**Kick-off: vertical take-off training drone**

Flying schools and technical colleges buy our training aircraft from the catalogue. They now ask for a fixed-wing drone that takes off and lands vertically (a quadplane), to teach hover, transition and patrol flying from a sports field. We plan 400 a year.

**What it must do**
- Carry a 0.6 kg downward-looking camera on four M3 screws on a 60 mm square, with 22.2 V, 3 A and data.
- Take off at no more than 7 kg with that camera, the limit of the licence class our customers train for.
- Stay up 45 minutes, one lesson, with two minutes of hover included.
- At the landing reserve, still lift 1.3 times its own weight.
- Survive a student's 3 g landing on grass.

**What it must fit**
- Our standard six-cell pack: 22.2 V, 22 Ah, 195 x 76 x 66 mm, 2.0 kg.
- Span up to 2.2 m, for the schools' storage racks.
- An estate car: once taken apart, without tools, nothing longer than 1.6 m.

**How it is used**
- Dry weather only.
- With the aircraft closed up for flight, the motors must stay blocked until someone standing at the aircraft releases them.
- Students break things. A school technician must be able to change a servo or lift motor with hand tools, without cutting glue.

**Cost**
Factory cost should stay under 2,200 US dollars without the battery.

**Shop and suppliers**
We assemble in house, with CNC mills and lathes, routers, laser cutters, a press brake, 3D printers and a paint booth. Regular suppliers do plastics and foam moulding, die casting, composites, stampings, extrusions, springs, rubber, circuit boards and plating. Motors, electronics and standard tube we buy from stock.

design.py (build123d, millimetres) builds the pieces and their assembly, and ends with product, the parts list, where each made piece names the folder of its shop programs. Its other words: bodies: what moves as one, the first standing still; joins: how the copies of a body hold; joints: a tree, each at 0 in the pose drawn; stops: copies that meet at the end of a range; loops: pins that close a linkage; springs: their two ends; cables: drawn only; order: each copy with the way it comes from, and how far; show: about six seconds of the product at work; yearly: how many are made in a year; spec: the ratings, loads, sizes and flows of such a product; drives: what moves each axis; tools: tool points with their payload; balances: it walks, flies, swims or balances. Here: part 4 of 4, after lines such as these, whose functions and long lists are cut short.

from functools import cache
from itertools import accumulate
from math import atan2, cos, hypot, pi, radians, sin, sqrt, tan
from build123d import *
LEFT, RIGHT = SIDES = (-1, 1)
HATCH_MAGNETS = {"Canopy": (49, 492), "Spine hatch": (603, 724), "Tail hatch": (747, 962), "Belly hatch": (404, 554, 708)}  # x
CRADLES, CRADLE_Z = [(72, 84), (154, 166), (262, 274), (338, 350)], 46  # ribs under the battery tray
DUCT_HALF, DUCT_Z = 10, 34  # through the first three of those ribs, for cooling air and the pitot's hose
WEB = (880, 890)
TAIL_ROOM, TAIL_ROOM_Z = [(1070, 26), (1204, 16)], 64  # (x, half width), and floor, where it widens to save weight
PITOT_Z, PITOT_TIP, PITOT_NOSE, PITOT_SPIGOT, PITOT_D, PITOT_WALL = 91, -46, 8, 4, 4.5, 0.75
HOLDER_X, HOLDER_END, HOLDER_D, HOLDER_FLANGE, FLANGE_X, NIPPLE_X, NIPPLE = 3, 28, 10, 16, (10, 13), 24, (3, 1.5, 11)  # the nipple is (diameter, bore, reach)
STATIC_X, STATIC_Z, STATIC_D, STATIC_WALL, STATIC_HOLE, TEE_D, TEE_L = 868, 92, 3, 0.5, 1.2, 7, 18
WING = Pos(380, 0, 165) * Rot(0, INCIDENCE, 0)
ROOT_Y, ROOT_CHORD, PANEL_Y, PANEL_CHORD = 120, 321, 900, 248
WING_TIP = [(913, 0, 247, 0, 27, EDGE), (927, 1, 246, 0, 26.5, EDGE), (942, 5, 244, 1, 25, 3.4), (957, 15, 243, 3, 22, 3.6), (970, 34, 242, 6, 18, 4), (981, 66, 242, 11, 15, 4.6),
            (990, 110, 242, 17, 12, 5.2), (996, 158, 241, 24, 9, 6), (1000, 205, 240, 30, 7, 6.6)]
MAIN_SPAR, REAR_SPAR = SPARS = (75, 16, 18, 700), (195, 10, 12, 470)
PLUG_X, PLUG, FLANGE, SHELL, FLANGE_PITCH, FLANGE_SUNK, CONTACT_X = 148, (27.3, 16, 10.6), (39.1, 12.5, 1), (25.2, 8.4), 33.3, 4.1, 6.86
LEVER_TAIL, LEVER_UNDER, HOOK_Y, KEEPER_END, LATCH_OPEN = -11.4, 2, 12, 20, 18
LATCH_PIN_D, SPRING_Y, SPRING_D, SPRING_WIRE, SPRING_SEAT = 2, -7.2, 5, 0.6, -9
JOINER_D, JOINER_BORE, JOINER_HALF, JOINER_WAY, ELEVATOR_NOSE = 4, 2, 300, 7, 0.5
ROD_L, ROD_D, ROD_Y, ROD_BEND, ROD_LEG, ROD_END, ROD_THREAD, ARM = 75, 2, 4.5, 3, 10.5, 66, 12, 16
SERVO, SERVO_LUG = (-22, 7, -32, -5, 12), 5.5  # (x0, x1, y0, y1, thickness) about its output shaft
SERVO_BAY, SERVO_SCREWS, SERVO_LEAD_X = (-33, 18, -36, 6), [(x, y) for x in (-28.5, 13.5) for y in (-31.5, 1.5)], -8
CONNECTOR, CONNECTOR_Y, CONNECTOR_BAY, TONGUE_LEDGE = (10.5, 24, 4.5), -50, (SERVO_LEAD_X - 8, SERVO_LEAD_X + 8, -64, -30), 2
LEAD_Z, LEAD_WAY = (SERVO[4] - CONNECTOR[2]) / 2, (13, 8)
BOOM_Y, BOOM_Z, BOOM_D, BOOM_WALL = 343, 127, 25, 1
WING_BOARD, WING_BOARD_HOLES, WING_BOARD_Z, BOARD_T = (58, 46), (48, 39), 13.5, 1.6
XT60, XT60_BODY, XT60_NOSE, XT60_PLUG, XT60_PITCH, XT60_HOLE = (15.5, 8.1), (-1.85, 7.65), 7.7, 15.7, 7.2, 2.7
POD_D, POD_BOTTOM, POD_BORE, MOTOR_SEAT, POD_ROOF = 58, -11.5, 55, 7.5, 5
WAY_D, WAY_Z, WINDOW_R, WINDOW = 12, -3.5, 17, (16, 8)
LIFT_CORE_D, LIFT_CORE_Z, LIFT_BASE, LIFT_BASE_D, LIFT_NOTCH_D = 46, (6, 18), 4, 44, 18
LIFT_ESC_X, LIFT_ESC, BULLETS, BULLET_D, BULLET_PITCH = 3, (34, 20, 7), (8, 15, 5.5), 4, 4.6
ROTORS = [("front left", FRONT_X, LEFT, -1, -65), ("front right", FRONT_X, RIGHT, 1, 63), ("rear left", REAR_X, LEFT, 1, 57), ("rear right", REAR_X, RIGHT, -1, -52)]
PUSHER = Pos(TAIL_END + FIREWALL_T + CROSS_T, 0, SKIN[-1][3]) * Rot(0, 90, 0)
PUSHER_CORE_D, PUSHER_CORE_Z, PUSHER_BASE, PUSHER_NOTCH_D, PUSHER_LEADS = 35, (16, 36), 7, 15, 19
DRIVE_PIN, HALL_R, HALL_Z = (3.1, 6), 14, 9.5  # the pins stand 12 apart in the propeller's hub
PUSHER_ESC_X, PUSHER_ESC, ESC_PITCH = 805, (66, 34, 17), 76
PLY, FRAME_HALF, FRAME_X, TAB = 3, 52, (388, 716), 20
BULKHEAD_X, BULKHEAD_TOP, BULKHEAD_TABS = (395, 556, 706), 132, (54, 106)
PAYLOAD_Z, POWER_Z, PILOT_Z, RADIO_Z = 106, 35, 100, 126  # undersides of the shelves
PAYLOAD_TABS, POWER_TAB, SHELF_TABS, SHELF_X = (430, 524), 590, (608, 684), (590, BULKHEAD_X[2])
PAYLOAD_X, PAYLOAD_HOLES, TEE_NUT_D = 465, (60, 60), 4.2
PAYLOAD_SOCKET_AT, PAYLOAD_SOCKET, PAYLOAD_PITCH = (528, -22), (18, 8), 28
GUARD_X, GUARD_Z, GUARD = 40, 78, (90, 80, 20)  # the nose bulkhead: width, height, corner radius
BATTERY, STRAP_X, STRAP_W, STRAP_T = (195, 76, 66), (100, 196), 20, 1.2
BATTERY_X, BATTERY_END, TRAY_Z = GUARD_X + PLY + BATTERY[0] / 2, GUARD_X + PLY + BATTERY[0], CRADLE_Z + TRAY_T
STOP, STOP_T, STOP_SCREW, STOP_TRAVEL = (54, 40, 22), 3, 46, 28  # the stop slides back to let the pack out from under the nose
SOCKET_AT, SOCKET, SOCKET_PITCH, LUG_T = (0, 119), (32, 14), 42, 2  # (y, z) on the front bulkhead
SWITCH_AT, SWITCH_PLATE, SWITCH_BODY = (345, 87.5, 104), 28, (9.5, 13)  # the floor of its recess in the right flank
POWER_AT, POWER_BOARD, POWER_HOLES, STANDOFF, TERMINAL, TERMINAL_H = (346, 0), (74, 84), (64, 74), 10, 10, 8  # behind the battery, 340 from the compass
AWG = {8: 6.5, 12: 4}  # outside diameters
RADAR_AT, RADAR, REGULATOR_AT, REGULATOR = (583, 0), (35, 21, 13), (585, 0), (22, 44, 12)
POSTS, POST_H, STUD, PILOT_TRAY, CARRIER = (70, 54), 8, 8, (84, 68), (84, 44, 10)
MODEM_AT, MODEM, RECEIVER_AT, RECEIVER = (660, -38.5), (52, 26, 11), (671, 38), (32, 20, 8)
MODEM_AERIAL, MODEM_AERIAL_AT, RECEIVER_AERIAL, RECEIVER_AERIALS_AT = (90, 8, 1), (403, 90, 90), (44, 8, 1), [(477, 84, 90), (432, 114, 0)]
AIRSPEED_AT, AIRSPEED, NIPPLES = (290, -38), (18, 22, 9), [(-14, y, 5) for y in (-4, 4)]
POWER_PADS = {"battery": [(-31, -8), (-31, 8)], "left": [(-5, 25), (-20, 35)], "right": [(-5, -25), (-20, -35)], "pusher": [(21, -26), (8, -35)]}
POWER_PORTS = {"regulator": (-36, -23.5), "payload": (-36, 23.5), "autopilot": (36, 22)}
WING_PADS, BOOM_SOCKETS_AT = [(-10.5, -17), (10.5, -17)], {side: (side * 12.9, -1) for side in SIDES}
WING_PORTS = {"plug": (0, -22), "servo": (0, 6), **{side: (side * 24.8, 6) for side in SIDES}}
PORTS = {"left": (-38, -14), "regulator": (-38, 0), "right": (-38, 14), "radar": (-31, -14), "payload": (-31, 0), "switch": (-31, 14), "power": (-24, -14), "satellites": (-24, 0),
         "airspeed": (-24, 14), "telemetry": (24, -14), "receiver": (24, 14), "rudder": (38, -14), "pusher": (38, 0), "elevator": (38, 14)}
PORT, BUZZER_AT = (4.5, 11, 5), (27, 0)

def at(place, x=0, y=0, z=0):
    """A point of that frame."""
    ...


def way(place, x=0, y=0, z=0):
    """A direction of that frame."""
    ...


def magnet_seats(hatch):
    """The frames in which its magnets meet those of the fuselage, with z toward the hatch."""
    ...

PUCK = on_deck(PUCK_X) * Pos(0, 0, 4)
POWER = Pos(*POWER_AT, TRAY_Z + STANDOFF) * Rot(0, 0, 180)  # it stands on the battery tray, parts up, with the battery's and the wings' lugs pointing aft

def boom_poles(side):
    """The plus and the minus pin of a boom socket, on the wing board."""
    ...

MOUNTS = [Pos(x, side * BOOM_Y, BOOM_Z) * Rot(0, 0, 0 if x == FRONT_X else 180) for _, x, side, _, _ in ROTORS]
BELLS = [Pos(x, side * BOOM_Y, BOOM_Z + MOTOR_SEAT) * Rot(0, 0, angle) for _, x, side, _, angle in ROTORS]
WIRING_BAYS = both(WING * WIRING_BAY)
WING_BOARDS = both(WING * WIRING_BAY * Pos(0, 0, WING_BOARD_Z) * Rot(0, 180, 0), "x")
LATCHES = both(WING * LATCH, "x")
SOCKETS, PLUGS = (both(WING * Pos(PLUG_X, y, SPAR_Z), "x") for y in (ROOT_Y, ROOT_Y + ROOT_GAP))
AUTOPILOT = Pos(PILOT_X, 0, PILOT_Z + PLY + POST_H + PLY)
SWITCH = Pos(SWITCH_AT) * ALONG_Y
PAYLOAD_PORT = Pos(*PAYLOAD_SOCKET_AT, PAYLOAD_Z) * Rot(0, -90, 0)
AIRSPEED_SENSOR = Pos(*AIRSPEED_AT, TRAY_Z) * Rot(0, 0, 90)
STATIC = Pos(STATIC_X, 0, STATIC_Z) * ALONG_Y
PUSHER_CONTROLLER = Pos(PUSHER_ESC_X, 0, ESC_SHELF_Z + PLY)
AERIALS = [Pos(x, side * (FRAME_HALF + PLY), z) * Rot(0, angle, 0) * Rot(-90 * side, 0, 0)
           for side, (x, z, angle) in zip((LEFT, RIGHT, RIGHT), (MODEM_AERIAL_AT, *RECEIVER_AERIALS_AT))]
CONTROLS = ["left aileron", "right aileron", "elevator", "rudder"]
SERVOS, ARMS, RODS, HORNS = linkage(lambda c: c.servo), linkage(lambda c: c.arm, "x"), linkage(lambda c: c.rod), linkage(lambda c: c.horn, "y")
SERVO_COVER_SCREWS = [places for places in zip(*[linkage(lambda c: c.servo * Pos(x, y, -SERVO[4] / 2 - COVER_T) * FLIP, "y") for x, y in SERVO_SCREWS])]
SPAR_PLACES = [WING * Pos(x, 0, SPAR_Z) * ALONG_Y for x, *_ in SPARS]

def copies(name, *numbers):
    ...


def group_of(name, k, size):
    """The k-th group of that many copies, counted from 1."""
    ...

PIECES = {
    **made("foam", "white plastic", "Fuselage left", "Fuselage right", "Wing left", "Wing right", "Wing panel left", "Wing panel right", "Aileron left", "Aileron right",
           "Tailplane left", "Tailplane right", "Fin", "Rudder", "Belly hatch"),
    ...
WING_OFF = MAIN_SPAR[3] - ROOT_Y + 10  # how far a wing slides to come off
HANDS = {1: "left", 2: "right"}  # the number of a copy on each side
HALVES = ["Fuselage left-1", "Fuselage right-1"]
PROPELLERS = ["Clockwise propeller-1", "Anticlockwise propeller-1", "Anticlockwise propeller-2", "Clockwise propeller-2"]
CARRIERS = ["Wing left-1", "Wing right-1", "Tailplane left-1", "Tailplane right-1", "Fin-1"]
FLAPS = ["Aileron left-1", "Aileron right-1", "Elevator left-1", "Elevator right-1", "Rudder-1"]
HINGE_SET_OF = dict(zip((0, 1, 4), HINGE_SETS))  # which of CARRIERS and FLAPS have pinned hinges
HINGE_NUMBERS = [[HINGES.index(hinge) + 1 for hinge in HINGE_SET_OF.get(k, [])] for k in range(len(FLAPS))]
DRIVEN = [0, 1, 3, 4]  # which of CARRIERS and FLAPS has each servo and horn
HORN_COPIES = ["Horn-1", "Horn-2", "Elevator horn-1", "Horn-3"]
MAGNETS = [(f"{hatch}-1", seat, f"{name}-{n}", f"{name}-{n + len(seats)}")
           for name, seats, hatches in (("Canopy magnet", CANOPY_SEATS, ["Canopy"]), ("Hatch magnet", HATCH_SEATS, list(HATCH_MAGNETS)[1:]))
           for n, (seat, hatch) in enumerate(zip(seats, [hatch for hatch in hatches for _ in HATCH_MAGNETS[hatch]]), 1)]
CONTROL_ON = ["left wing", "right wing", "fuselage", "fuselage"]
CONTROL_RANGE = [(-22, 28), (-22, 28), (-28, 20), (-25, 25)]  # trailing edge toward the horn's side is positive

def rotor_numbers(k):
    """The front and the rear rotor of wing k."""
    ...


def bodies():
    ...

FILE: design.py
def joins():
    glued = [HALVES, ("Fin-1", "Fin spar-1"), ("Antenna cover-1", "Spine hatch-1"), ("Satellite receiver-1", "Spine hatch-1"), ("Battery tray-1", "Front bulkhead-1"),
             ("Pitot tip-1", "Pitot tube-1"), ("Pitot holder-1", "Pitot tube-1"), ("Static tee-1", "Static tube-1"), ("Elevator horn-1", "Elevator joiner-1"),
             ("Switch plate-1", HALVES[1]), *((nut, "Payload deck-1") for nut in group_of("Tee nut", 1, 4)),
             ("Tee nut-5", "Controller shelf-1"), ("Tee nut-6", "Controller shelf-1"), *((nut, "Battery tray-1") for nut in group_of("Tee nut", 3, 3)),
             # these are held by double-sided tape, and peel off
             ("Autopilot-1", "Autopilot tray-1"), ("Servo regulator-1", "Power shelf-1"), ("Landing radar-1", "Power shelf-1"), ("Telemetry radio-1", "Radio shelf-1"),
             ("Receiver-1", "Radio shelf-1"), ("Airspeed sensor-1", "Battery tray-1"), *((f"Lift controller-{n}", f"Mount lid-{n}") for n in range(1, 5)),
             ("Telemetry aerial-1", "Side frame-1"), *((aerial, "Side frame-2") for aerial in copies("Receiver aerial", 1, 2)), *((f"Servo-{n}", f"Servo cover-{n}") for n in range(1, 5))]
    for k, hand in HANDS.items():
        half, wing, rib, body_rib, tailplane = HALVES[k - 1], f"Wing {hand}-1", f"Wing rib {hand}-1", f"Body rib {hand}-1", f"Tailplane {hand}-1"
        tubes, sleeves = ["Main cross tube-1", "Rear cross tube-1"], [f"Main sleeve-{k}", f"Rear sleeve-{k}"]
        for first, others in {
            half: [f"Side frame-{k}", body_rib, f"Stiffener-{k}", f"Tail rib-{k}", "Fin-1", "Firewall-1", "Pitot holder-1", "Battery tray-1", "Belly pad-1", f"Belly skid-{k}",
                   "Nose bulkhead-1", "Controller shelf-1", "Static tube-1", *(fixed for _, _, fixed, _ in MAGNETS)],
            f"Side frame-{k}": ["Front bulkhead-1", "Bulkhead-1", "Bulkhead-2", "Payload deck-1", "Power shelf-1", "Autopilot shelf-1", "Radio shelf-1", *tubes],
            body_rib: [*tubes, f"Latch body-{k}"],
            rib: [*sleeves, f"Latch keeper-{k}"],
            wing: [rib, *sleeves, f"Wing panel {hand}-1", f"Hardpoint-{k}", f"Wiring frame-{k}"],
            f"Hardpoint-{k}": sleeves,
            f"Latch body-{k}": [f"Latch pin-{k}"],
            f"Tail rib-{k}": ["Front tail tube-1", "Tail spar-1"],
            tailplane: [f"Tail rib-{k}", "Front tail tube-1", "Tail spar-1", *group_of("Elevator eye", k, 3)],
            f"Elevator {hand}-1": ["Elevator joiner-1"],
        }.items():
            glued += [(first, other) for other in others]
    for carrier, flap, numbers in zip(CARRIERS, FLAPS, HINGE_NUMBERS):
        glued += [pair for n in numbers for pair in ((carrier, f"Hinge fork-{n}"), (flap, f"Hinge eye-{n}"))]
    for n, k in enumerate(DRIVEN, 1):
        glued += [(CARRIERS[k], f"Servo frame-{n}"), (FLAPS[k], HORN_COPIES[n - 1]), (CARRIERS[k], f"Servo connector-{n}")]  # the connector by tape
    glued += [(hatch, moving) for hatch, _, _, moving in MAGNETS]
    return [
        *([a, b, "glue"] for a, b in glued),
        *([fixed, moving, "magnet"] for _, _, fixed, moving in MAGNETS),
        # the inserts are knurled, and melted in
        *([f"Insert-{n}", ["Hardpoint-1", "Hardpoint-2", "Firewall-1"][(n - 1) // 4], "press"] for n in range(1, 13)),
        *([f"Rod keeper-{n}", f"Pushrod-{n}", "clamp"] for n in range(1, 5)),
        # their sprung contacts hold the plugs, which pull out by hand
        ["Battery plug-1", "Battery socket-1", "press"], *([f"Boom plug-{n}", f"Boom socket-{n}", "press"] for n in range(1, 5)),
        *([socket, f"Wing board-{k}", "solder"] for k in HANDS for socket in group_of("Boom socket", k, 2)),
        # the straps shut by hook and loop
        *([f"Strap-{n}", held, "tie"] for n in (1, 2) for held in ("Battery-1", "Battery tray-1")),
        *([f"Motor mount-{n}", f"Boom-{k}", "clamp"] for k in HANDS for n in rotor_numbers(k)),
        *([clamp, f"Boom-{k}", "clamp"] for k in HANDS for clamp in group_of("Boom clamp", k, 4)),
    ]


def hinge(name, on, place, axis, **more):
    return {"name": name, "type": "hinge", "on": on, "moves": name, "at": place.position, "axis": axis, **more}


def joints():
    found = []
    for (k, hand), side, latch in zip(HANDS.items(), SIDES, LATCHES):
        found += [hinge(f"{hand} latch", "fuselage", latch, way(latch, 1), range=[0, LATCH_OPEN]),
                  {"name": f"{hand} wing", "type": "slide", "on": "fuselage", "moves": f"{hand} wing", "at": SPAR_PLACES[0].position, "axis": [0, side, 0],
                   "range": [0, WING_OFF], "comes_out": True, "after": {f"{hand} latch": LATCH_OPEN}, "holds_by": [f"Latch lever-{k}", f"Latch keeper-{k}"]}]
    # the spars lie in the cross tubes, shut in by the wings, and are drawn out for transport
    found += [{"name": name, "type": "slide", "on": "fuselage", "moves": name, "at": place.position, "axis": [0, 1, 0], "range": [0, half + ROOT_Y + 10], "comes_out": True,
               "after": {"right latch": LATCH_OPEN, "right wing": WING_OFF}} for name, place, (*_, half) in zip(("main spar", "rear spar"), SPAR_PLACES, SPARS)]
    found += [hinge(f"{name} rotor", "left wing" if side == LEFT else "right wing", place, [0, 0, 1]) for (name, _, side, _, _), place in zip(ROTORS, BELLS)]
    # seen from behind it turns anticlockwise, so that its drag tightens the right-handed nut; it reaches below the skids, so the autopilot lets it run only in the air,
    # and its controller parks and holds it level for landing, by the nearer index magnet; set down level either way round, it is on an index, and needn't turn to find one
    found.append(hinge("pusher", "fuselage", PUSHER, [1, 0, 0]))
    for name, on, travel, horn, arm, pushrod in zip(CONTROLS, CONTROL_ON, CONTROL_RANGE, HORNS, ARMS, RODS):
        axis = way(horn, y=1)
        found += [hinge(name, on, horn, axis, range=travel), hinge(f"{name} arm", on, arm, axis), hinge(f"{name} rod", f"{name} arm", pushrod, axis)]
    return found


def put(what, towards=None, travel=30, **more):
    step = {"put": [what] if isinstance(what, str) else what, **more}
    return {**step, "from": towards, "travel": travel} if towards is not None else step


def each(names, towards, travel=30):
    return [put(name, towards, travel) for name in names]


def group(name, steps, towards, travel, **more):
    """Built aside, then put in."""
    return [{"group": name, "steps": steps}, put(f"@{name}", towards, travel, **more)]


UP, DOWN, AFT, AHEAD, TO_RIGHT = Vector(0, 0, 1), Vector(0, 0, -1), Vector(1, 0, 0), Vector(-1, 0, 0), Vector(0, 1, 0)


def flap_steps(k):
    """Horn and hinges go into control surface k; then it is hung on its carrier."""
    line = HINGE_SET_OF[k][0]
    steps = [put(FLAPS[k]), *(put([f"Hinge fork-{n}", f"Hinge eye-{n}"], way(line, -1)) for n in HINGE_NUMBERS[k]), put(HORN_COPIES[DRIVEN.index(k)], way(line, z=-1))]
    return group(FLAPS[k][:-2].lower(), steps, way(line, 1), 30)


def elevator_steps():
    """The torque tube is threaded through the eyes and the horn; both halves are then bonded to it in one jig, which keeps them level."""
    return [put(group_of("Elevator eye", 1, 6), AFT), put("Elevator horn-1", AFT), put("Elevator joiner-1", TO_RIGHT, 2 * JOINER_HALF + 40), put(FLAPS[2:4], UP, 20)]


def servo_steps(n):
    below = way(SERVO_COVER_SCREWS[n - 1][0], z=1)
    return [put(f"Servo frame-{n}", below), put([f"Servo-{n}", f"Servo arm-{n}"], below), put(f"Servo connector-{n}", below), put(f"Servo cover-{n}", below),
            put(group_of("Cover screw", n, 4), below)]


def pushrod_steps(n):
    beside, behind = way(RODS[n - 1], y=1), way(RODS[n - 1], 1)
    return [*group(f"{CONTROLS[n - 1]} pushrod", [put(f"Pushrod-{n}"), put(f"Rod nut-{n}", behind), put([f"Link socket-{n}", f"Link ball-{n}"], behind)], beside, 10),
            put(f"Rod keeper-{n}", -beside, 8), put(f"Link screw-{n}", beside, 15), put(f"Link nut-{n}", -beside, 8)]


def frame_steps():
    front = [put("Front bulkhead-1"), put("Battery socket-1", AHEAD), put(group_of("Panel screw", 1, 2), AHEAD), put(group_of("Lock nut", 3, 2), AFT)]
    deck = [put("Payload deck-1"), put(group_of("Tee nut", 1, 4), UP), put("Payload socket-1", DOWN), put(group_of("Panel screw", 2, 2), DOWN), put(group_of("Lock nut", 4, 2), UP)]
    autopilot = [put("Autopilot shelf-1"), put(group_of("Damper", 1, 4), UP), put(group_of("Damper nut", 1, 4), DOWN), put("Autopilot tray-1", UP), put(group_of("Damper nut", 2, 4), UP)]
    tray = [put("Battery tray-1"), put(group_of("Tee nut", 3, 3), DOWN), put(group_of("Standoff", 1, 4), UP), put(group_of("Lock nut", 1, 4), DOWN)]
    return [put("Side frame-1"), *group("front bulkhead", front, TO_RIGHT, 20), put(copies("Bulkhead", 1, 2), TO_RIGHT), *group("payload deck", deck, TO_RIGHT, 120),
            put("Power shelf-1", TO_RIGHT, 120), *group("autopilot shelf", autopilot, TO_RIGHT, 120), put("Radio shelf-1", TO_RIGHT),
            put("Side frame-2", TO_RIGHT), put(["Main cross tube-1", "Rear cross tube-1"], TO_RIGHT, 200), put("Telemetry aerial-1", -TO_RIGHT),
            put(copies("Receiver aerial", 1, 2), TO_RIGHT), *group("battery tray", tray, AHEAD, 30)]


def equipment_steps():
    """Through the hatches of the finished airframe, whose harness was laid before the halves were closed. Its lugs are bolted to the power board, and its plugs go into
    the autopilot, from above, once these are fixed; so each unit comes out again the same way."""
    radios = [put(name, path=[[0, -y, 2], [0, 0, 80]]) for name, (_, y) in (("Telemetry radio-1", MODEM_AT), ("Receiver-1", RECEIVER_AT))]
    from_canopy = [[0, 0, 28], [-50, 0, 0], [0, 0, 150]]
    return [put("Power board-1", path=from_canopy), put(group_of("Power board screw", 1, 4), UP, 160), put("Terminal guard-1", path=from_canopy),
            put(copies("Guard screw", 1, 2), UP, 170), put("Landing radar-1", DOWN, 50),
            put("Servo regulator-1", path=[[-80, 0, 2], [0, 0, -70]]), *radios, put("Autopilot-1", UP, 90), put("Airspeed sensor-1", UP, 200),
            put("Pusher controller-1", UP, 140), put(copies("Controller screw", 1, 2), UP, 140)]


def boom_steps(k):
    """The pods go on open. Each controller's leads, whose plugs stay outside the boom's slot, are fed along the tube and soldered to it below the pod;
    the motor's bullets are plugged in there too, before the lid shuts."""
    steps = [put(f"Boom-{k}")]
    for n in rotor_numbers(k):
        mount = MOUNTS[n - 1]
        pod = [put(f"Motor mount-{n}"), put([f"Lift stator-{n}", *group_of("Lift bearing", n, 2), f"Lift rotor-{n}"], UP), put(group_of("Motor screw", n, 4), DOWN)]
        steps += [*group(f"{ROTORS[n - 1][0]} drive", pod, way(mount, -1), 40), put(f"Key screw-{n}", UP), put(f"Pinch screw-{n}", way(mount, y=-1)),
                  *group(f"lid {n}", [put(f"Mount lid-{n}"), put(f"Lift controller-{n}", UP)], DOWN, 30), put(group_of("Lid screw", n, 2), DOWN)]
    return steps


def wing_steps(k):
    """Sleeves and rib are bonded on a jig with two master spars, as the cross tubes are, so that wings interchange. The wing board's tails are laid before the panel closes,
    and their contacts snap into the plug; the boom's plugs pass up through the hardpoint's snout, and go onto the board before its cover does."""
    hand, below, inboard = HANDS[k], way(WING, z=-1), TO_RIGHT * -SIDES[k - 1]
    bay, clamps = way(WIRING_BAYS[k - 1], z=-1), group_of("Boom clamp", k, 4)
    spars = [put(f"Hardpoint-{k}"), put(group_of("Insert", k, 4), DOWN), put([f"Main sleeve-{k}", f"Rear sleeve-{k}"], inboard, 400)]
    rib = [put(f"Wing rib {hand}-1"), put(f"Latch keeper-{k}", -below), put(f"Wing plug-{k}", inboard),
           put(group_of("Connector screw", k + 2, 2), inboard)]
    return [put(f"Wing {hand}-1"), *group(f"{hand} sleeves", spars, below, 50), put(f"Wiring frame-{k}", bay, 40),
            *group(f"{hand} wing board", [put(f"Wing board-{k}"), put(group_of("Boom socket", k, 2), bay)], bay, 30), put(group_of("Board screw", k, 4), bay),
            put(f"Wing panel {hand}-1", below, 40), *group(f"{hand} wing rib", rib, inboard, 30),
            *servo_steps(k), *flap_steps(k - 1), *pushrod_steps(k),
            put(clamps[::2], DOWN), *group(f"{hand} boom", boom_steps(k), DOWN, 40), put(clamps[1::2], DOWN), put(group_of("Clamp screw", k, 4), DOWN, 40),
            put(group_of("Boom plug", k, 2), path=[-inboard * (XT60_NOSE + 0.3), bay * 30]), put(f"Wiring cover-{k}", bay), put(group_of("Cover screw", k + 4, 4), bay)]


def order():
    pitot = [put("Pitot holder-1"), put("Pitot tube-1", AHEAD), put("Pitot tip-1", AHEAD)]
    static, shelf = [put("Static tube-1"), put("Static tee-1", TO_RIGHT, 80)], [put("Controller shelf-1"), put(copies("Tee nut", 5, 6), DOWN)]
    switch = [put("Switch plate-1"), put("Safety switch-1", -TO_RIGHT), put("Switch nut-1", TO_RIGHT)]
    fin = [put("Fin-1"), put("Fin spar-1", TO_RIGHT), *servo_steps(4), *flap_steps(4), *pushrod_steps(4)]
    pusher = [put("Motor cross-1"), put(["Pusher stator-1", *copies("Pusher bearing", 1, 2), "Pusher rotor-1"], AFT), put(group_of("Cross screw", 2, 4), AHEAD)]
    steps = [put(HALVES[0]), *group("frame", frame_steps(), TO_RIGHT, 130), *group("pitot", pitot, TO_RIGHT, 20), *group("fin", fin, TO_RIGHT, 30),
             put("Nose bulkhead-1", TO_RIGHT, 60), *group("static ports", static, TO_RIGHT, 70), *group("controller shelf", shelf, TO_RIGHT, 30), put(HALVES[1], TO_RIGHT, 130),
             *group("firewall", [put("Firewall-1"), put(group_of("Insert", 3, 4), AFT)], AFT, 40), put(["Belly pad-1", *copies("Belly skid", 1, 2)], DOWN),
             *group("safety switch", switch, TO_RIGHT, 30), *(put(fixed, way(seat, z=1)) for _, seat, fixed, _ in MAGNETS),
             put(["Front tail tube-1", "Tail spar-1"], TO_RIGHT, 330)]
    for k, hand in HANDS.items():
        outboard = TO_RIGHT * SIDES[k - 1]
        rib = [put(f"Body rib {hand}-1"), put([f"Wing socket-{k}", *group_of("Float bush", k, 2)], outboard), put(group_of("Connector screw", k, 2), outboard)]
        steps += [*group(f"{hand} body rib", rib, outboard, 30), put(f"Stiffener-{k}", outboard), put(f"Tail rib-{k}", outboard, 240),
                  put(f"Tailplane {hand}-1", outboard, 220)]
    steps += [*elevator_steps(), *servo_steps(3), *pushrod_steps(3), *group("pusher motor", pusher, AFT, 30), put(group_of("Cross screw", 1, 4), AFT, 70),
              put(["Main spar-1", "Rear spar-1"], TO_RIGHT, 850)]
    for k, hand in HANDS.items():
        # each latch is bonded in with its wing pushed home, which sets the hook's play
        above = way(WING, z=1)
        latch = [put(f"Latch body-{k}"), *each([f"Latch spring-{k}", f"Latch lever-{k}"], above), put(f"Latch pin-{k}", way(LATCHES[k - 1], 1))]
        steps += [*group(f"{hand} wing", wing_steps(k), TO_RIGHT * SIDES[k - 1], WING_OFF), *group(f"{hand} latch", latch, above, 30)]
    steps += [*equipment_steps(), put("Battery-1", path=[[STOP_TRAVEL, 0, 0], [0, 0, 200]]), put("Battery stop-1", UP, 200), put("Thumb screw-1", UP, 200),
              *(put(f"Strap-{n}", in_place="threaded") for n in (1, 2)), put("Battery plug-1", path=[[-25, 0, 0], [0, 0, 120]])]
    for hatch in HATCH_MAGNETS:
        parts = [put(f"{hatch}-1"), *(put(moving, way(seat, z=-1)) for on, seat, _, moving in MAGNETS if on == f"{hatch}-1")]
        antenna = each(["Satellite receiver-1", "Antenna cover-1"], way(PUCK, z=1)) if hatch == "Spine hatch" else []
        steps += group(hatch.lower(), parts + antenna, way(magnet_seats(hatch)[0], z=1), 60)
    for n, propeller in enumerate(PROPELLERS, 1):
        steps += [*each([propeller, f"Propeller cap-{n}"], UP), put(group_of("Propeller screw", n, 2), UP)]
    return steps + each(["Pusher propeller-1", "Propeller washer-1", "Propeller nut-1"], AFT)


# ================================================================ the harness
RED = "red silicone"
POLES = RED, "black silicone"
SIGNAL, PHASE, HOSE, COAX = "orange plastic", "blue silicone", "clear silicone", "grey plastic"
WINDOW_X, RISER_X, LOOP_X, OVER_DECK = 415, 583, 728, PAYLOAD_Z + PLY + 3  # where the wires run in the fuselage
BESIDE_FRAME, OVER_BULKHEAD = 62, (365, 42)  # y outside the side frames; (x, y) where the light leads from the battery bay reach their level
LAY, PAIR_BEND, PAIR_FAN = 14, 6.5, 10  # of a twisted pair, in diameters: one turn, a bend's radius, and the length over which it fans out to its terminals
PLUGGED = 6  # how far a plug goes into one of the power board's light sockets
LEVELS, HATCH_LOOP_Z = (136, 140.5, 145), 152  # z of the leads from the autopilot's outer, middle and inner sockets, and from the hatch
# inner wire, outer wire, pulses: from the slot's middle; off the wing board's face; outboard of the axis; under it at the slot, and at the controller
IN_BOOM = [(4.2, 2.1, 2.2, 6.6, 6.6), (11.8, 2.1, -2.2, 6.6, 6.6), (8, -1, 2.2, 1, 3.7)]


def cable(d, finish, *points, body="fuselage"):
    """Straight runs between the points, joined by bends of over three diameters' radius."""
    points = [Vector(p) for p in points]
    runs = [(b - a).normalized() for a, b in zip(points, points[1:])]
    through = [[body, points[0], runs[0]]]
    for corner, before, after in zip(points[1:], runs, runs[1:]):
        reach = d * max(3.2 * tan(radians(before.get_angle(after)) / 2), 1.5)
        through += [[body, corner - before * reach, before], [body, corner + after * reach, after]]
    return {"d": d, "finish": finish, "through": [*through, [body, points[-1], runs[-1]]]}


def twisted(d, starts, bends, ends, straight):
    """A plus and a minus wire, twisted so that their fields cancel. They leave their terminals side by side, and stay straight for the two given lengths."""
    path = FilletPolyline(sum(starts, Vector()) / 2, *bends, sum(ends, Vector()) / 2, radius=PAIR_BEND * d).wire()
    run = path.length - sum(straight)
    count = round(6 * run / (LAY * d))
    places = [(straight[0] + run * k / count) / path.length for k in range(count + 1)]
    across = lambda v, along: v - along * v.dot(along)
    first, last = across(starts[0] - path @ 0, path % 0), across(ends[0] - path @ 1, path % 1)
    normals = [first.normalized()]
    for u in places[1:]:
        normals.append(across(normals[-1], path % u).normalized())
    ease = lambda t: (1 - cos(pi * min(max(t, 0), 1))) / 2
    fans = [(1 - ease(run * k / count / (PAIR_FAN * d)), 1 - ease(run * (1 - k / count) / (PAIR_FAN * d))) for k in range(count + 1)]
    turned = list(accumulate(1 - max(fan) for fan in fans))
    odd = atan2(last.dot((path % 1).cross(normals[-1])), last.dot(normals[-1]))
    twist = odd + 2 * pi * int(turned[-1] / 6 - odd / (2 * pi))
    offsets = [(normal * cos(twist * t / turned[-1]) + (path % u).cross(normal) * sin(twist * t / turned[-1])) * (d / 2 + a * (first.length - d / 2) + b * (last.length - d / 2))
               for u, normal, t, (a, b) in zip(places, normals, turned, fans)]
    pair = []
    for k, finish, start, end in zip((1, -1), POLES, starts, ends):
        points = [start, *(path @ u + offset * k for u, offset in zip(places, offsets)), end]
        ways = [path % 0, path % 0, *((b - a).normalized() for a, b in zip(points[1:-3], points[3:-1])), path % 1, path % 1]
        pair.append({"d": d, "finish": finish, "through": [["fuselage", point, along] for point, along in zip(points, ways)]})
    return pair


def lugs(name, gauge):
    """Where a heavy pair ends in its ring lugs, on two terminals of the power board."""
    return [at(POWER, *pad, BOARD_T + TERMINAL_H + AWG[gauge] / 2) for pad in POWER_PADS[name]]


def into(end, outward, run):
    """The last two points of a lead that comes square to a face."""
    return Vector(end) + Vector(outward) * run, Vector(end)


def port(name, level, ahead=0):
    """The same for one of the autopilot's sockets: the lead comes in at that height, from so far ahead."""
    end = at(AUTOPILOT, *PORTS[name], CARRIER[2] - PORT[2])
    return [*[Vector(end.X - ahead, end.Y, level)] * bool(ahead), Vector(end.X, end.Y, level), end]


def on_controller(end, y):
    """Where a lead meets the front (-1) or rear (1) end of the pusher's controller."""
    return at(PUSHER_CONTROLLER, end * PUSHER_ESC[0] / 2, y, 9)


def on_connector(n, end, y=None):
    """The servo's end (1) or the harness's (-1) of a servo connector, or the point at y on that line. The left aileron's servo lies turned over."""
    return at(SERVOS[n - 1], SERVO_LEAD_X, y or CONNECTOR_Y + end * CONNECTOR[1] / 2, LEAD_Z * (-1 if n == 1 else 1))


def servo_lead(n):
    return cable(2.4, SIGNAL, on_connector(n, 1, SERVO[2]), on_connector(n, 1), body=CONTROL_ON[n - 1])


def to_deck(name):
    """From one of the power board's light sockets up through the payload deck's front window."""
    mouth = at(POWER, *POWER_PORTS[name], BOARD_T + 3)
    y = 16 if mouth.Y > 0 else -16
    return mouth + AHEAD * PLUGGED, (BULKHEAD_X[0], mouth.Y, mouth.Z), (WINDOW_X, y, mouth.Z), (WINDOW_X, y, OVER_DECK)


def power_cables():
    found, z = [], SOCKET_AT[1]
    for finish, lug in zip(POLES, lugs("battery", 8)):
        turn = BULKHEAD_X[0] + 34
        found += [cable(AWG[8], finish, *into((BATTERY_END, lug.Y / 2, TRAY_Z + BATTERY[2] - 12), AFT, 30)[::-1], (BULKHEAD_X[0] - 80, lug.Y / 2, z), *into((BULKHEAD_X[0] - 22, lug.Y, z), AHEAD, 20)),
                  cable(AWG[8], finish, (BULKHEAD_X[0] + 12, lug.Y, z), (turn, lug.Y, z), (turn, lug.Y, lug.Z), lug)]
    # the pusher's pair runs low down outside the right side frame, and passes the compass 130 away
    starts, ends = lugs("pusher", 12), [on_controller(-1, y) for y in (2, 10)]
    x, y, z = (starts[0].X + starts[1].X) / 2, BESIDE_FRAME, ends[0].Z
    found += twisted(AWG[12], starts, [(x, y + 10, starts[0].Z), (FRAME_X[0] + 20, y, z + 10), (BULKHEAD_X[1], y, z + 4), (LOOP_X + 2, y, z + 14), (LOOP_X + 10, 6, z)], ends, (10, 4))
    for y in (-AWG[12] - 1, 0, AWG[12] + 1):
        motor = at(PUSHER, PUSHER_LEADS, y, PUSHER_BASE)
        found.append(cable(AWG[12], PHASE, *into(on_controller(1, y), AFT, 14)[::-1], (WEB[0] - 10, y, motor.Z), motor))
    # the regulator's input and output, the payload's supply, and the autopilot's own supply with the current and voltage signals
    top, socket, mouth = POWER_Z + PLY + REGULATOR[2], at(PAYLOAD_PORT, 6, 6, PAYLOAD_SOCKET[1] / 2), at(POWER, *POWER_PORTS["autopilot"], BOARD_T + 2.2)
    return [*found,
            cable(3, RED, *to_deck("regulator"), (RISER_X, 16, OVER_DECK + 4), (RISER_X, 16, top)),
            cable(3, RED, (RISER_X - 3, 8, top), (RISER_X - 3, 8, LEVELS[0]), *port("regulator", LEVELS[0], 18)),
            cable(3, RED, *to_deck("payload"), socket),
            cable(3, RED, *into(mouth, AHEAD, 14)[::-1], (mouth.X - 14, -52, mouth.Z + 14), (OVER_BULKHEAD[0], -OVER_BULKHEAD[1], LEVELS[2]), *port("power", LEVELS[2], 220))]

def signal_cables():
    (low, middle, high), end = LEVELS, on_controller(-1, -10)
    found = [cable(2, SIGNAL, end, (LOOP_X + 12, end.Y, end.Z), (LOOP_X + 12, 0, low), *port("pusher", low)),
             # a loop lets the spine hatch be lifted and unplugged
             cable(3, SIGNAL, PUCK.position, (PUCK.position.X, 0, HATCH_LOOP_Z), *port("satellites", HATCH_LOOP_Z))]
    sensor = at(PUSHER, -PUSHER_LEADS + 1, 0, HALL_Z - 3)
    found.append(cable(2, SIGNAL, *into(sensor, AHEAD, 50)[::-1], (TAIL_ROOM[1][0] - 30, 7, sensor.Z), (WEB[0] - 6, 7, sensor.Z), (WEB[0] - 26, 13, sensor.Z), *into(on_controller(1, 13), AFT, 16)))
    for name, y in (("telemetry", MODEM_AT[1] + MODEM[1] / 2), ("receiver", RECEIVER_AT[1] - RECEIVER[1] / 2)):
        above, end = port(name, low - 1)
        found.append(cable(2, SIGNAL, (above.X, y, above.Z), above, end))
    # the aerials' leads pass over the middle bulkhead, and out through a side frame's window
    for aerial, side, radio, size, lane in zip(AERIALS, (LEFT, RIGHT, RIGHT), (MODEM_AT, RECEIVER_AT, RECEIVER_AT), (MODEM, RECEIVER, RECEIVER), (45, 46, 43)):
        out, feed = side * (FRAME_HALF + PLY + 6), at(aerial, z=MODEM_AERIAL[2])
        found.append(cable(1.2, COAX, (radio[0] - size[0] / 2, side * lane, low - 1), (BULKHEAD_X[1] - 12, side * lane, low - 1), (PAYLOAD_TABS[1] - 15, out, RADIO_Z), (feed.X, out, feed.Z), feed))
    start = Vector(RISER_X, -RADAR[1] / 2, POWER_Z - 3)
    found.append(cable(2, SIGNAL, start, (RISER_X, -41, start.Z), (RISER_X, -41, middle + 4), *port("radar", middle, 20)))
    socket = at(PAYLOAD_PORT, 10, 6, -PAYLOAD_SOCKET[1] / 2)
    found.append(cable(2, SIGNAL, socket, (RISER_X + 3, socket.Y, socket.Z), (RISER_X + 3, socket.Y / 2, middle), *port("payload", middle, 20)))
    inside, start = into(at(SWITCH, z=-SWITCH_BODY[1]), -TO_RIGHT, 14)
    found.append(cable(2, SIGNAL, start, inside, (*OVER_BULKHEAD, middle), *port("switch", middle, 220)))
    above, start = into(at(AIRSPEED_SENSOR, 0, 8, AIRSPEED[2]), UP, 16)
    found.append(cable(2, SIGNAL, start, above, (POWER_AT[0] - 30, -BESIDE_FRAME, 100), (OVER_BULKHEAD[0], -OVER_BULKHEAD[1] - 4, middle), *port("airspeed", high, 160)))
    # from their connectors, the tail servos' leads pass over and under the front tail tube
    found += [servo_lead(n) for n in (3, 4)]
    for name, n, run, y, z in (("elevator", 3, 66, 4, 77), ("rudder", 4, 52, -4, 99)):
        leave, start = into(on_connector(n, -1), way(SERVOS[n - 1], y=-1), run)
        found.append(cable(2.4, SIGNAL, start, leave, (leave.X - 30, y, z), (WEB[0] - 30, y, z), *port(name, low, -40)))
    # the total pressure runs under the battery tray, the static pressure along the left side frame
    static, total = (into(at(AIRSPEED_SENSOR, *nipple), -TO_RIGHT, 14) for nipple in NIPPLES)
    duct, (_, y, z) = (DUCT_Z + CRADLE_Z) / 2, total[0]
    return [*found,
            cable(3.5, HOSE, *into((NIPPLE_X, 0, PITOT_Z - NIPPLE[2]), DOWN, 28)[::-1], (GUARD_X, -5, duct + 1), (CRADLES[1][1] + 14, -5, duct), (CRADLES[2][0] - 38, y, duct),
                  (CRADLES[2][0] - 12, y, z), *total),
            cable(3.5, HOSE, *into(at(STATIC, -NIPPLE[2]), AHEAD, 40)[::-1], (LOOP_X + 10, -BESIDE_FRAME, STATIC_Z), (FRAME_X[0], -BESIDE_FRAME, z), *static)]


def wing_cables(k):
    """From the power board and the autopilot to the socket, and from the plug to the drives."""
    hand, side, socket, plug, board = HANDS[k], SIDES[k - 1], SOCKETS[k - 1], PLUGS[k - 1], WING_BOARDS[k - 1]
    body, outboard = f"{hand} wing", TO_RIGHT * side
    starts, ends = lugs(hand, 12), [at(socket, x, -PLUG[1]) for x in (CONTACT_X, -CONTACT_X)]
    start, y = at(socket, 0, -PLUG[1]), (starts[0].Y + starts[1].Y) / 2
    found = twisted(AWG[12], starts, [(WINDOW_X, y, starts[0].Z), (WINDOW_X, y, LEVELS[0]), (start.X, y, start.Z)], ends, (30, 12))
    for x, finish, landing in zip((CONTACT_X, -CONTACT_X), POLES, WING_PADS):
        found.append(cable(AWG[12], finish, *into(at(plug, x, PLUG[1]), outboard, 20)[::-1], *into(at(board, *landing, BOARD_T + AWG[12] / 2), -outboard, 30), body=body))
    under_pair = [(start.X + aft, side * out, start.Z - drop) for aft, out, drop in ((0, 98, 0), (3, 88, 3.6), (10, 64, 3.6), (14, 44, 14))]
    found += [cable(3.2, SIGNAL, start, *under_pair, (BULKHEAD_X[1] + 6, side * 19, LEVELS[0] + 2), *port(hand, LEVELS[0], 25)),
              cable(3.2, SIGNAL, *into(at(plug, 0, PLUG[1]), outboard, 20)[::-1], *into(at(board, *WING_PORTS["plug"], BOARD_T + 2.4), -outboard, 25), body=body)]
    for n in rotor_numbers(k):
        mount = MOUNTS[n - 1]
        near = min(SIDES, key=lambda s: (at(board, s) - mount.position).length)
        # from the plug's back, and from the pulses' socket past the plug, to the frame's notch
        x, y = WING_PORTS[near]
        leads = [(AWG[12], finish, [(u, v + XT60_BODY[1] + XT60_PLUG + run, BOARD_T + XT60[1] / 2) for run in (0, 9)]) for finish, (u, v) in zip(POLES, boom_poles(near))][::near]
        leads.append((1.6, SIGNAL, [(x - near * inward, y + run, BOARD_T + z) for inward, run, z in ((0, 0, 3), (0, 8, 3), (4, 21, 3), (4, 29, 0))]))
        for (d, finish, points), (lane, height, across, first, last) in zip(leads, IN_BOOM):
            slot, y, end_x = at(board, near * lane, 0, BOARD_T + height), side * (BOOM_Y + across), at(mount, LIFT_ESC_X + LIFT_ESC[0] / 2).X
            found.append(cable(d, finish, *(at(board, *point) for point in points), (slot.X, y, slot.Z), (slot.X, y, BOOM_Z - first), (end_x, y, BOOM_Z - last), body=body))
        # the motor's leads cross the whole pod, which lets them reach 25 out of it when the lid is off
        bullet_x, bullet_z = LIFT_ESC_X + LIFT_ESC[0] / 2 - 2, POD_BOTTOM + LIFT_ESC[2] + BULLETS[2] / 2
        found += [cable(AWG[12], PHASE, at(mount, -WINDOW_R - 1, y, MOTOR_SEAT + LIFT_BASE), at(mount, -WINDOW_R - 1, y, bullet_z), at(mount, bullet_x, y, bullet_z), body=body)
                  for y in (-BULLET_PITCH, 0, BULLET_PITCH)]
    leave, start = into(at(board, *WING_PORTS["servo"], BOARD_T + 2.4), outboard, 32)
    ahead, end = into(on_connector(k, -1), way(SERVOS[k - 1], y=-1), 10)
    return [*found, servo_lead(k),
            cable(2.4, SIGNAL, start, leave, leave + outboard * 14 + UP * 5, (ahead.X, side * (BOOM_Y + 18), ahead.Z + 1), (ahead.X, side * (BOOM_Y + 45), ahead.Z), ahead, end, body=body)]


def rotors_turned(turns):
    return {f"{name} rotor": hand * 360 * turns for name, _, _, hand, _ in ROTORS}


product = {
    "name": "A1 4+1 VTOL fixed-wing drone",
    "yearly": 400,
    "pieces": PIECES,
    "bodies": bodies(),
    "joins": joins(),
    "joints": joints(),
    "stops": [{"joint": f"{hand} latch", "at": angle, "between": [f"Latch lever-{k}", f"Latch body-{k}"]} for k, hand in HANDS.items() for angle in (0, LATCH_OPEN)],
    "loops": [{"between": [f"{name} rod", name], "at": at(place, ROD_L, ROD_Y), "axis": way(horn, y=1), "type": "ball"} for name, place, horn in zip(CONTROLS, RODS, HORNS)],
    "springs": [{"copy": f"Latch spring-{k}", "from": ["fuselage", at(latch, 0, SPRING_Y, SPRING_SEAT)], "to": [f"{hand} latch", at(latch, 0, SPRING_Y, LEVER_UNDER)]}
                for (k, hand), latch in zip(HANDS.items(), LATCHES)],
    "drives": [
        # with harness and payload it weighs 8.3 kg, and hovers at 6600 rpm, 0.41 N m and 17 A a rotor. Each controller limits what it draws to 40 A, and its motor's current to 45 A (0.7 N m).
        # At the landing reserve, 21.0 V at rest, the pack's 20 milliohms and the harness leave it 16.9 V: 8200 rpm, 0.64 N m and 30.7 N, in all 1.5 times the weight (1.46 with the pusher
        # at full power too). On a full pack the rotors give 34 N, 1.7 times the weight
        *({"joint": f"{name} rotor", "by": [f"Lift stator-{n}", f"Lift rotor-{n}"], "rated": 0.5, "peak": 0.7, "speed": 49000, "brake": False} for n, (name, *_) in enumerate(ROTORS, 1)),
        # its controller limits it to 42 A, which is 1.0 N m: 7600 rpm and 35 N standing still, from 930 W at most; it cruises on 0.3 N m
        {"joint": "pusher", "by": ["Pusher stator-1", "Pusher rotor-1"], "rated": 0.6, "peak": 1.0, "speed": 46000, "brake": False},
        # arm and horn are of one length, so each surface gets its servo's torque and speed
        *({"joint": name, "by": [f"Servo-{n}", f"Servo arm-{n}"], "rated": 0.2, "peak": 0.4, "speed": 460, "brake": False} for n, name in enumerate(CONTROLS, 1)),
    ],
    "tools": [{"on": "Payload deck-1", "at": [PAYLOAD_X, 0, PAYLOAD_Z], "payload_kg": 0.6}],
    "balances": True,
    # 22.2 V: battery (22 Ah, 220 A, its protection board cuts a short), 150 A plug, 8 AWG to the power board's shunts. It carries 70 A in hover, 115 A in transition, and for seconds 207 A,
    #   with every controller at its limit (4 x 40 + 42 + 5). Pulling the plug cuts every drive. Each branch has its own fuse, so that a fault in one leaves the autopilot alive.
    #   Each wing: 80 A fuse, a twisted 12 AWG pair to its 7W2 connector, on to the wing board (34 A in hover, 80 A for seconds), a keyed XT60 and 12 AWG down each boom half
    #   to a 50 A controller (17 A in hover, 40 A for seconds), the motor's three 12 AWG leads, plugged in by bullets.
    #   Pusher: 50 A fuse, a twisted 12 AWG pair to its 80 A controller, three 12 AWG phases through the tail to the motor (42 A), and a three-core lead from the Hall sensor that parks it.
    #   Payload: 4 A fuse, 22.2 V 3 A to the socket under its deck, which also takes the autopilot's four-core lead for trigger, feedback and serial data.
    #   These currents put a level field of 0.5 uT on the compass in hover, and 1.2 uT in transition: 1 and 3 degrees of heading.
    #   The controllers run on back-EMF; there are no brakes. On the power board the heavy wires end in sleeved ring lugs, under the guard, and the boom's have 60 of slack in the tube;
    #   the light leads end in keyed plugs. Lugs, light plugs and slack aren't drawn
    # 6 V, 10 A: regulator, behind a 5 A fuse on the power board, to the autopilot's servo rail, whose plugs bear 3 A. Three-core leads go to the connectors of the elevator and rudder servos
    #   (1.2 A each at stall); a five-core lead to each wing carries 6 V, the signals' ground and the pulses for two controllers and the aileron servo; a two-core lead carries the pusher's pulses.
    #   All five controllers take their pulses through opto-couplers, so the signals' ground meets the motors' return on the power board only, and carries none of their current.
    # 5 V, 2 A: the power board's converter, behind a 2 A fuse, in one six-core lead with the current and voltage signals, to the autopilot, which feeds and reads the satellite receiver (serial),
    #   telemetry radio (serial), receiver (SBUS, with the kill switch), landing radar (serial), airspeed sensor (I2C) and the safety switch, which stops all pulses until pressed.
    #   Coaxial leads go from the telemetry radio to its aerial, and from the receiver to its two.
    "cables": [*power_cables(), *signal_cables(), *wing_cables(1), *wing_cables(2)],
    "order": order(),
    "show": [
        {"move": {**rotors_turned(4), "left aileron": -22, "right aileron": 28, "rudder": 25}, "seconds": 1.5, "steady": True},
        {"move": {**rotors_turned(8), "left aileron": 28, "right aileron": -22, "rudder": -25, "pusher": 720}, "seconds": 1.5, "steady": True},
        {"move": {**rotors_turned(10), "left aileron": 0, "right aileron": 0, "rudder": 0, "elevator": -28, "pusher": 2160}, "seconds": 1.5, "steady": True},
        {"move": {"elevator": 20, "pusher": 3240}, "seconds": 1, "steady": True},
        {"move": {"elevator": 0, "pusher": 3600}, "seconds": 0.5},
    ],
    "spec": {"grams": 6400, "size": [None, 2 * WING_TIP[-1][0], None], "volts": 22.2,
             # a rotor at full thrust, the pusher's static thrust, and the payload in a 3 g landing
             "loads": [{"on": "Motor mount-1", "newtons": 34, "way": UP}, {"on": "Motor cross-1", "newtons": 35, "way": AHEAD}, {"on": "Payload deck-1", "newtons": 18, "way": DOWN}]},
}
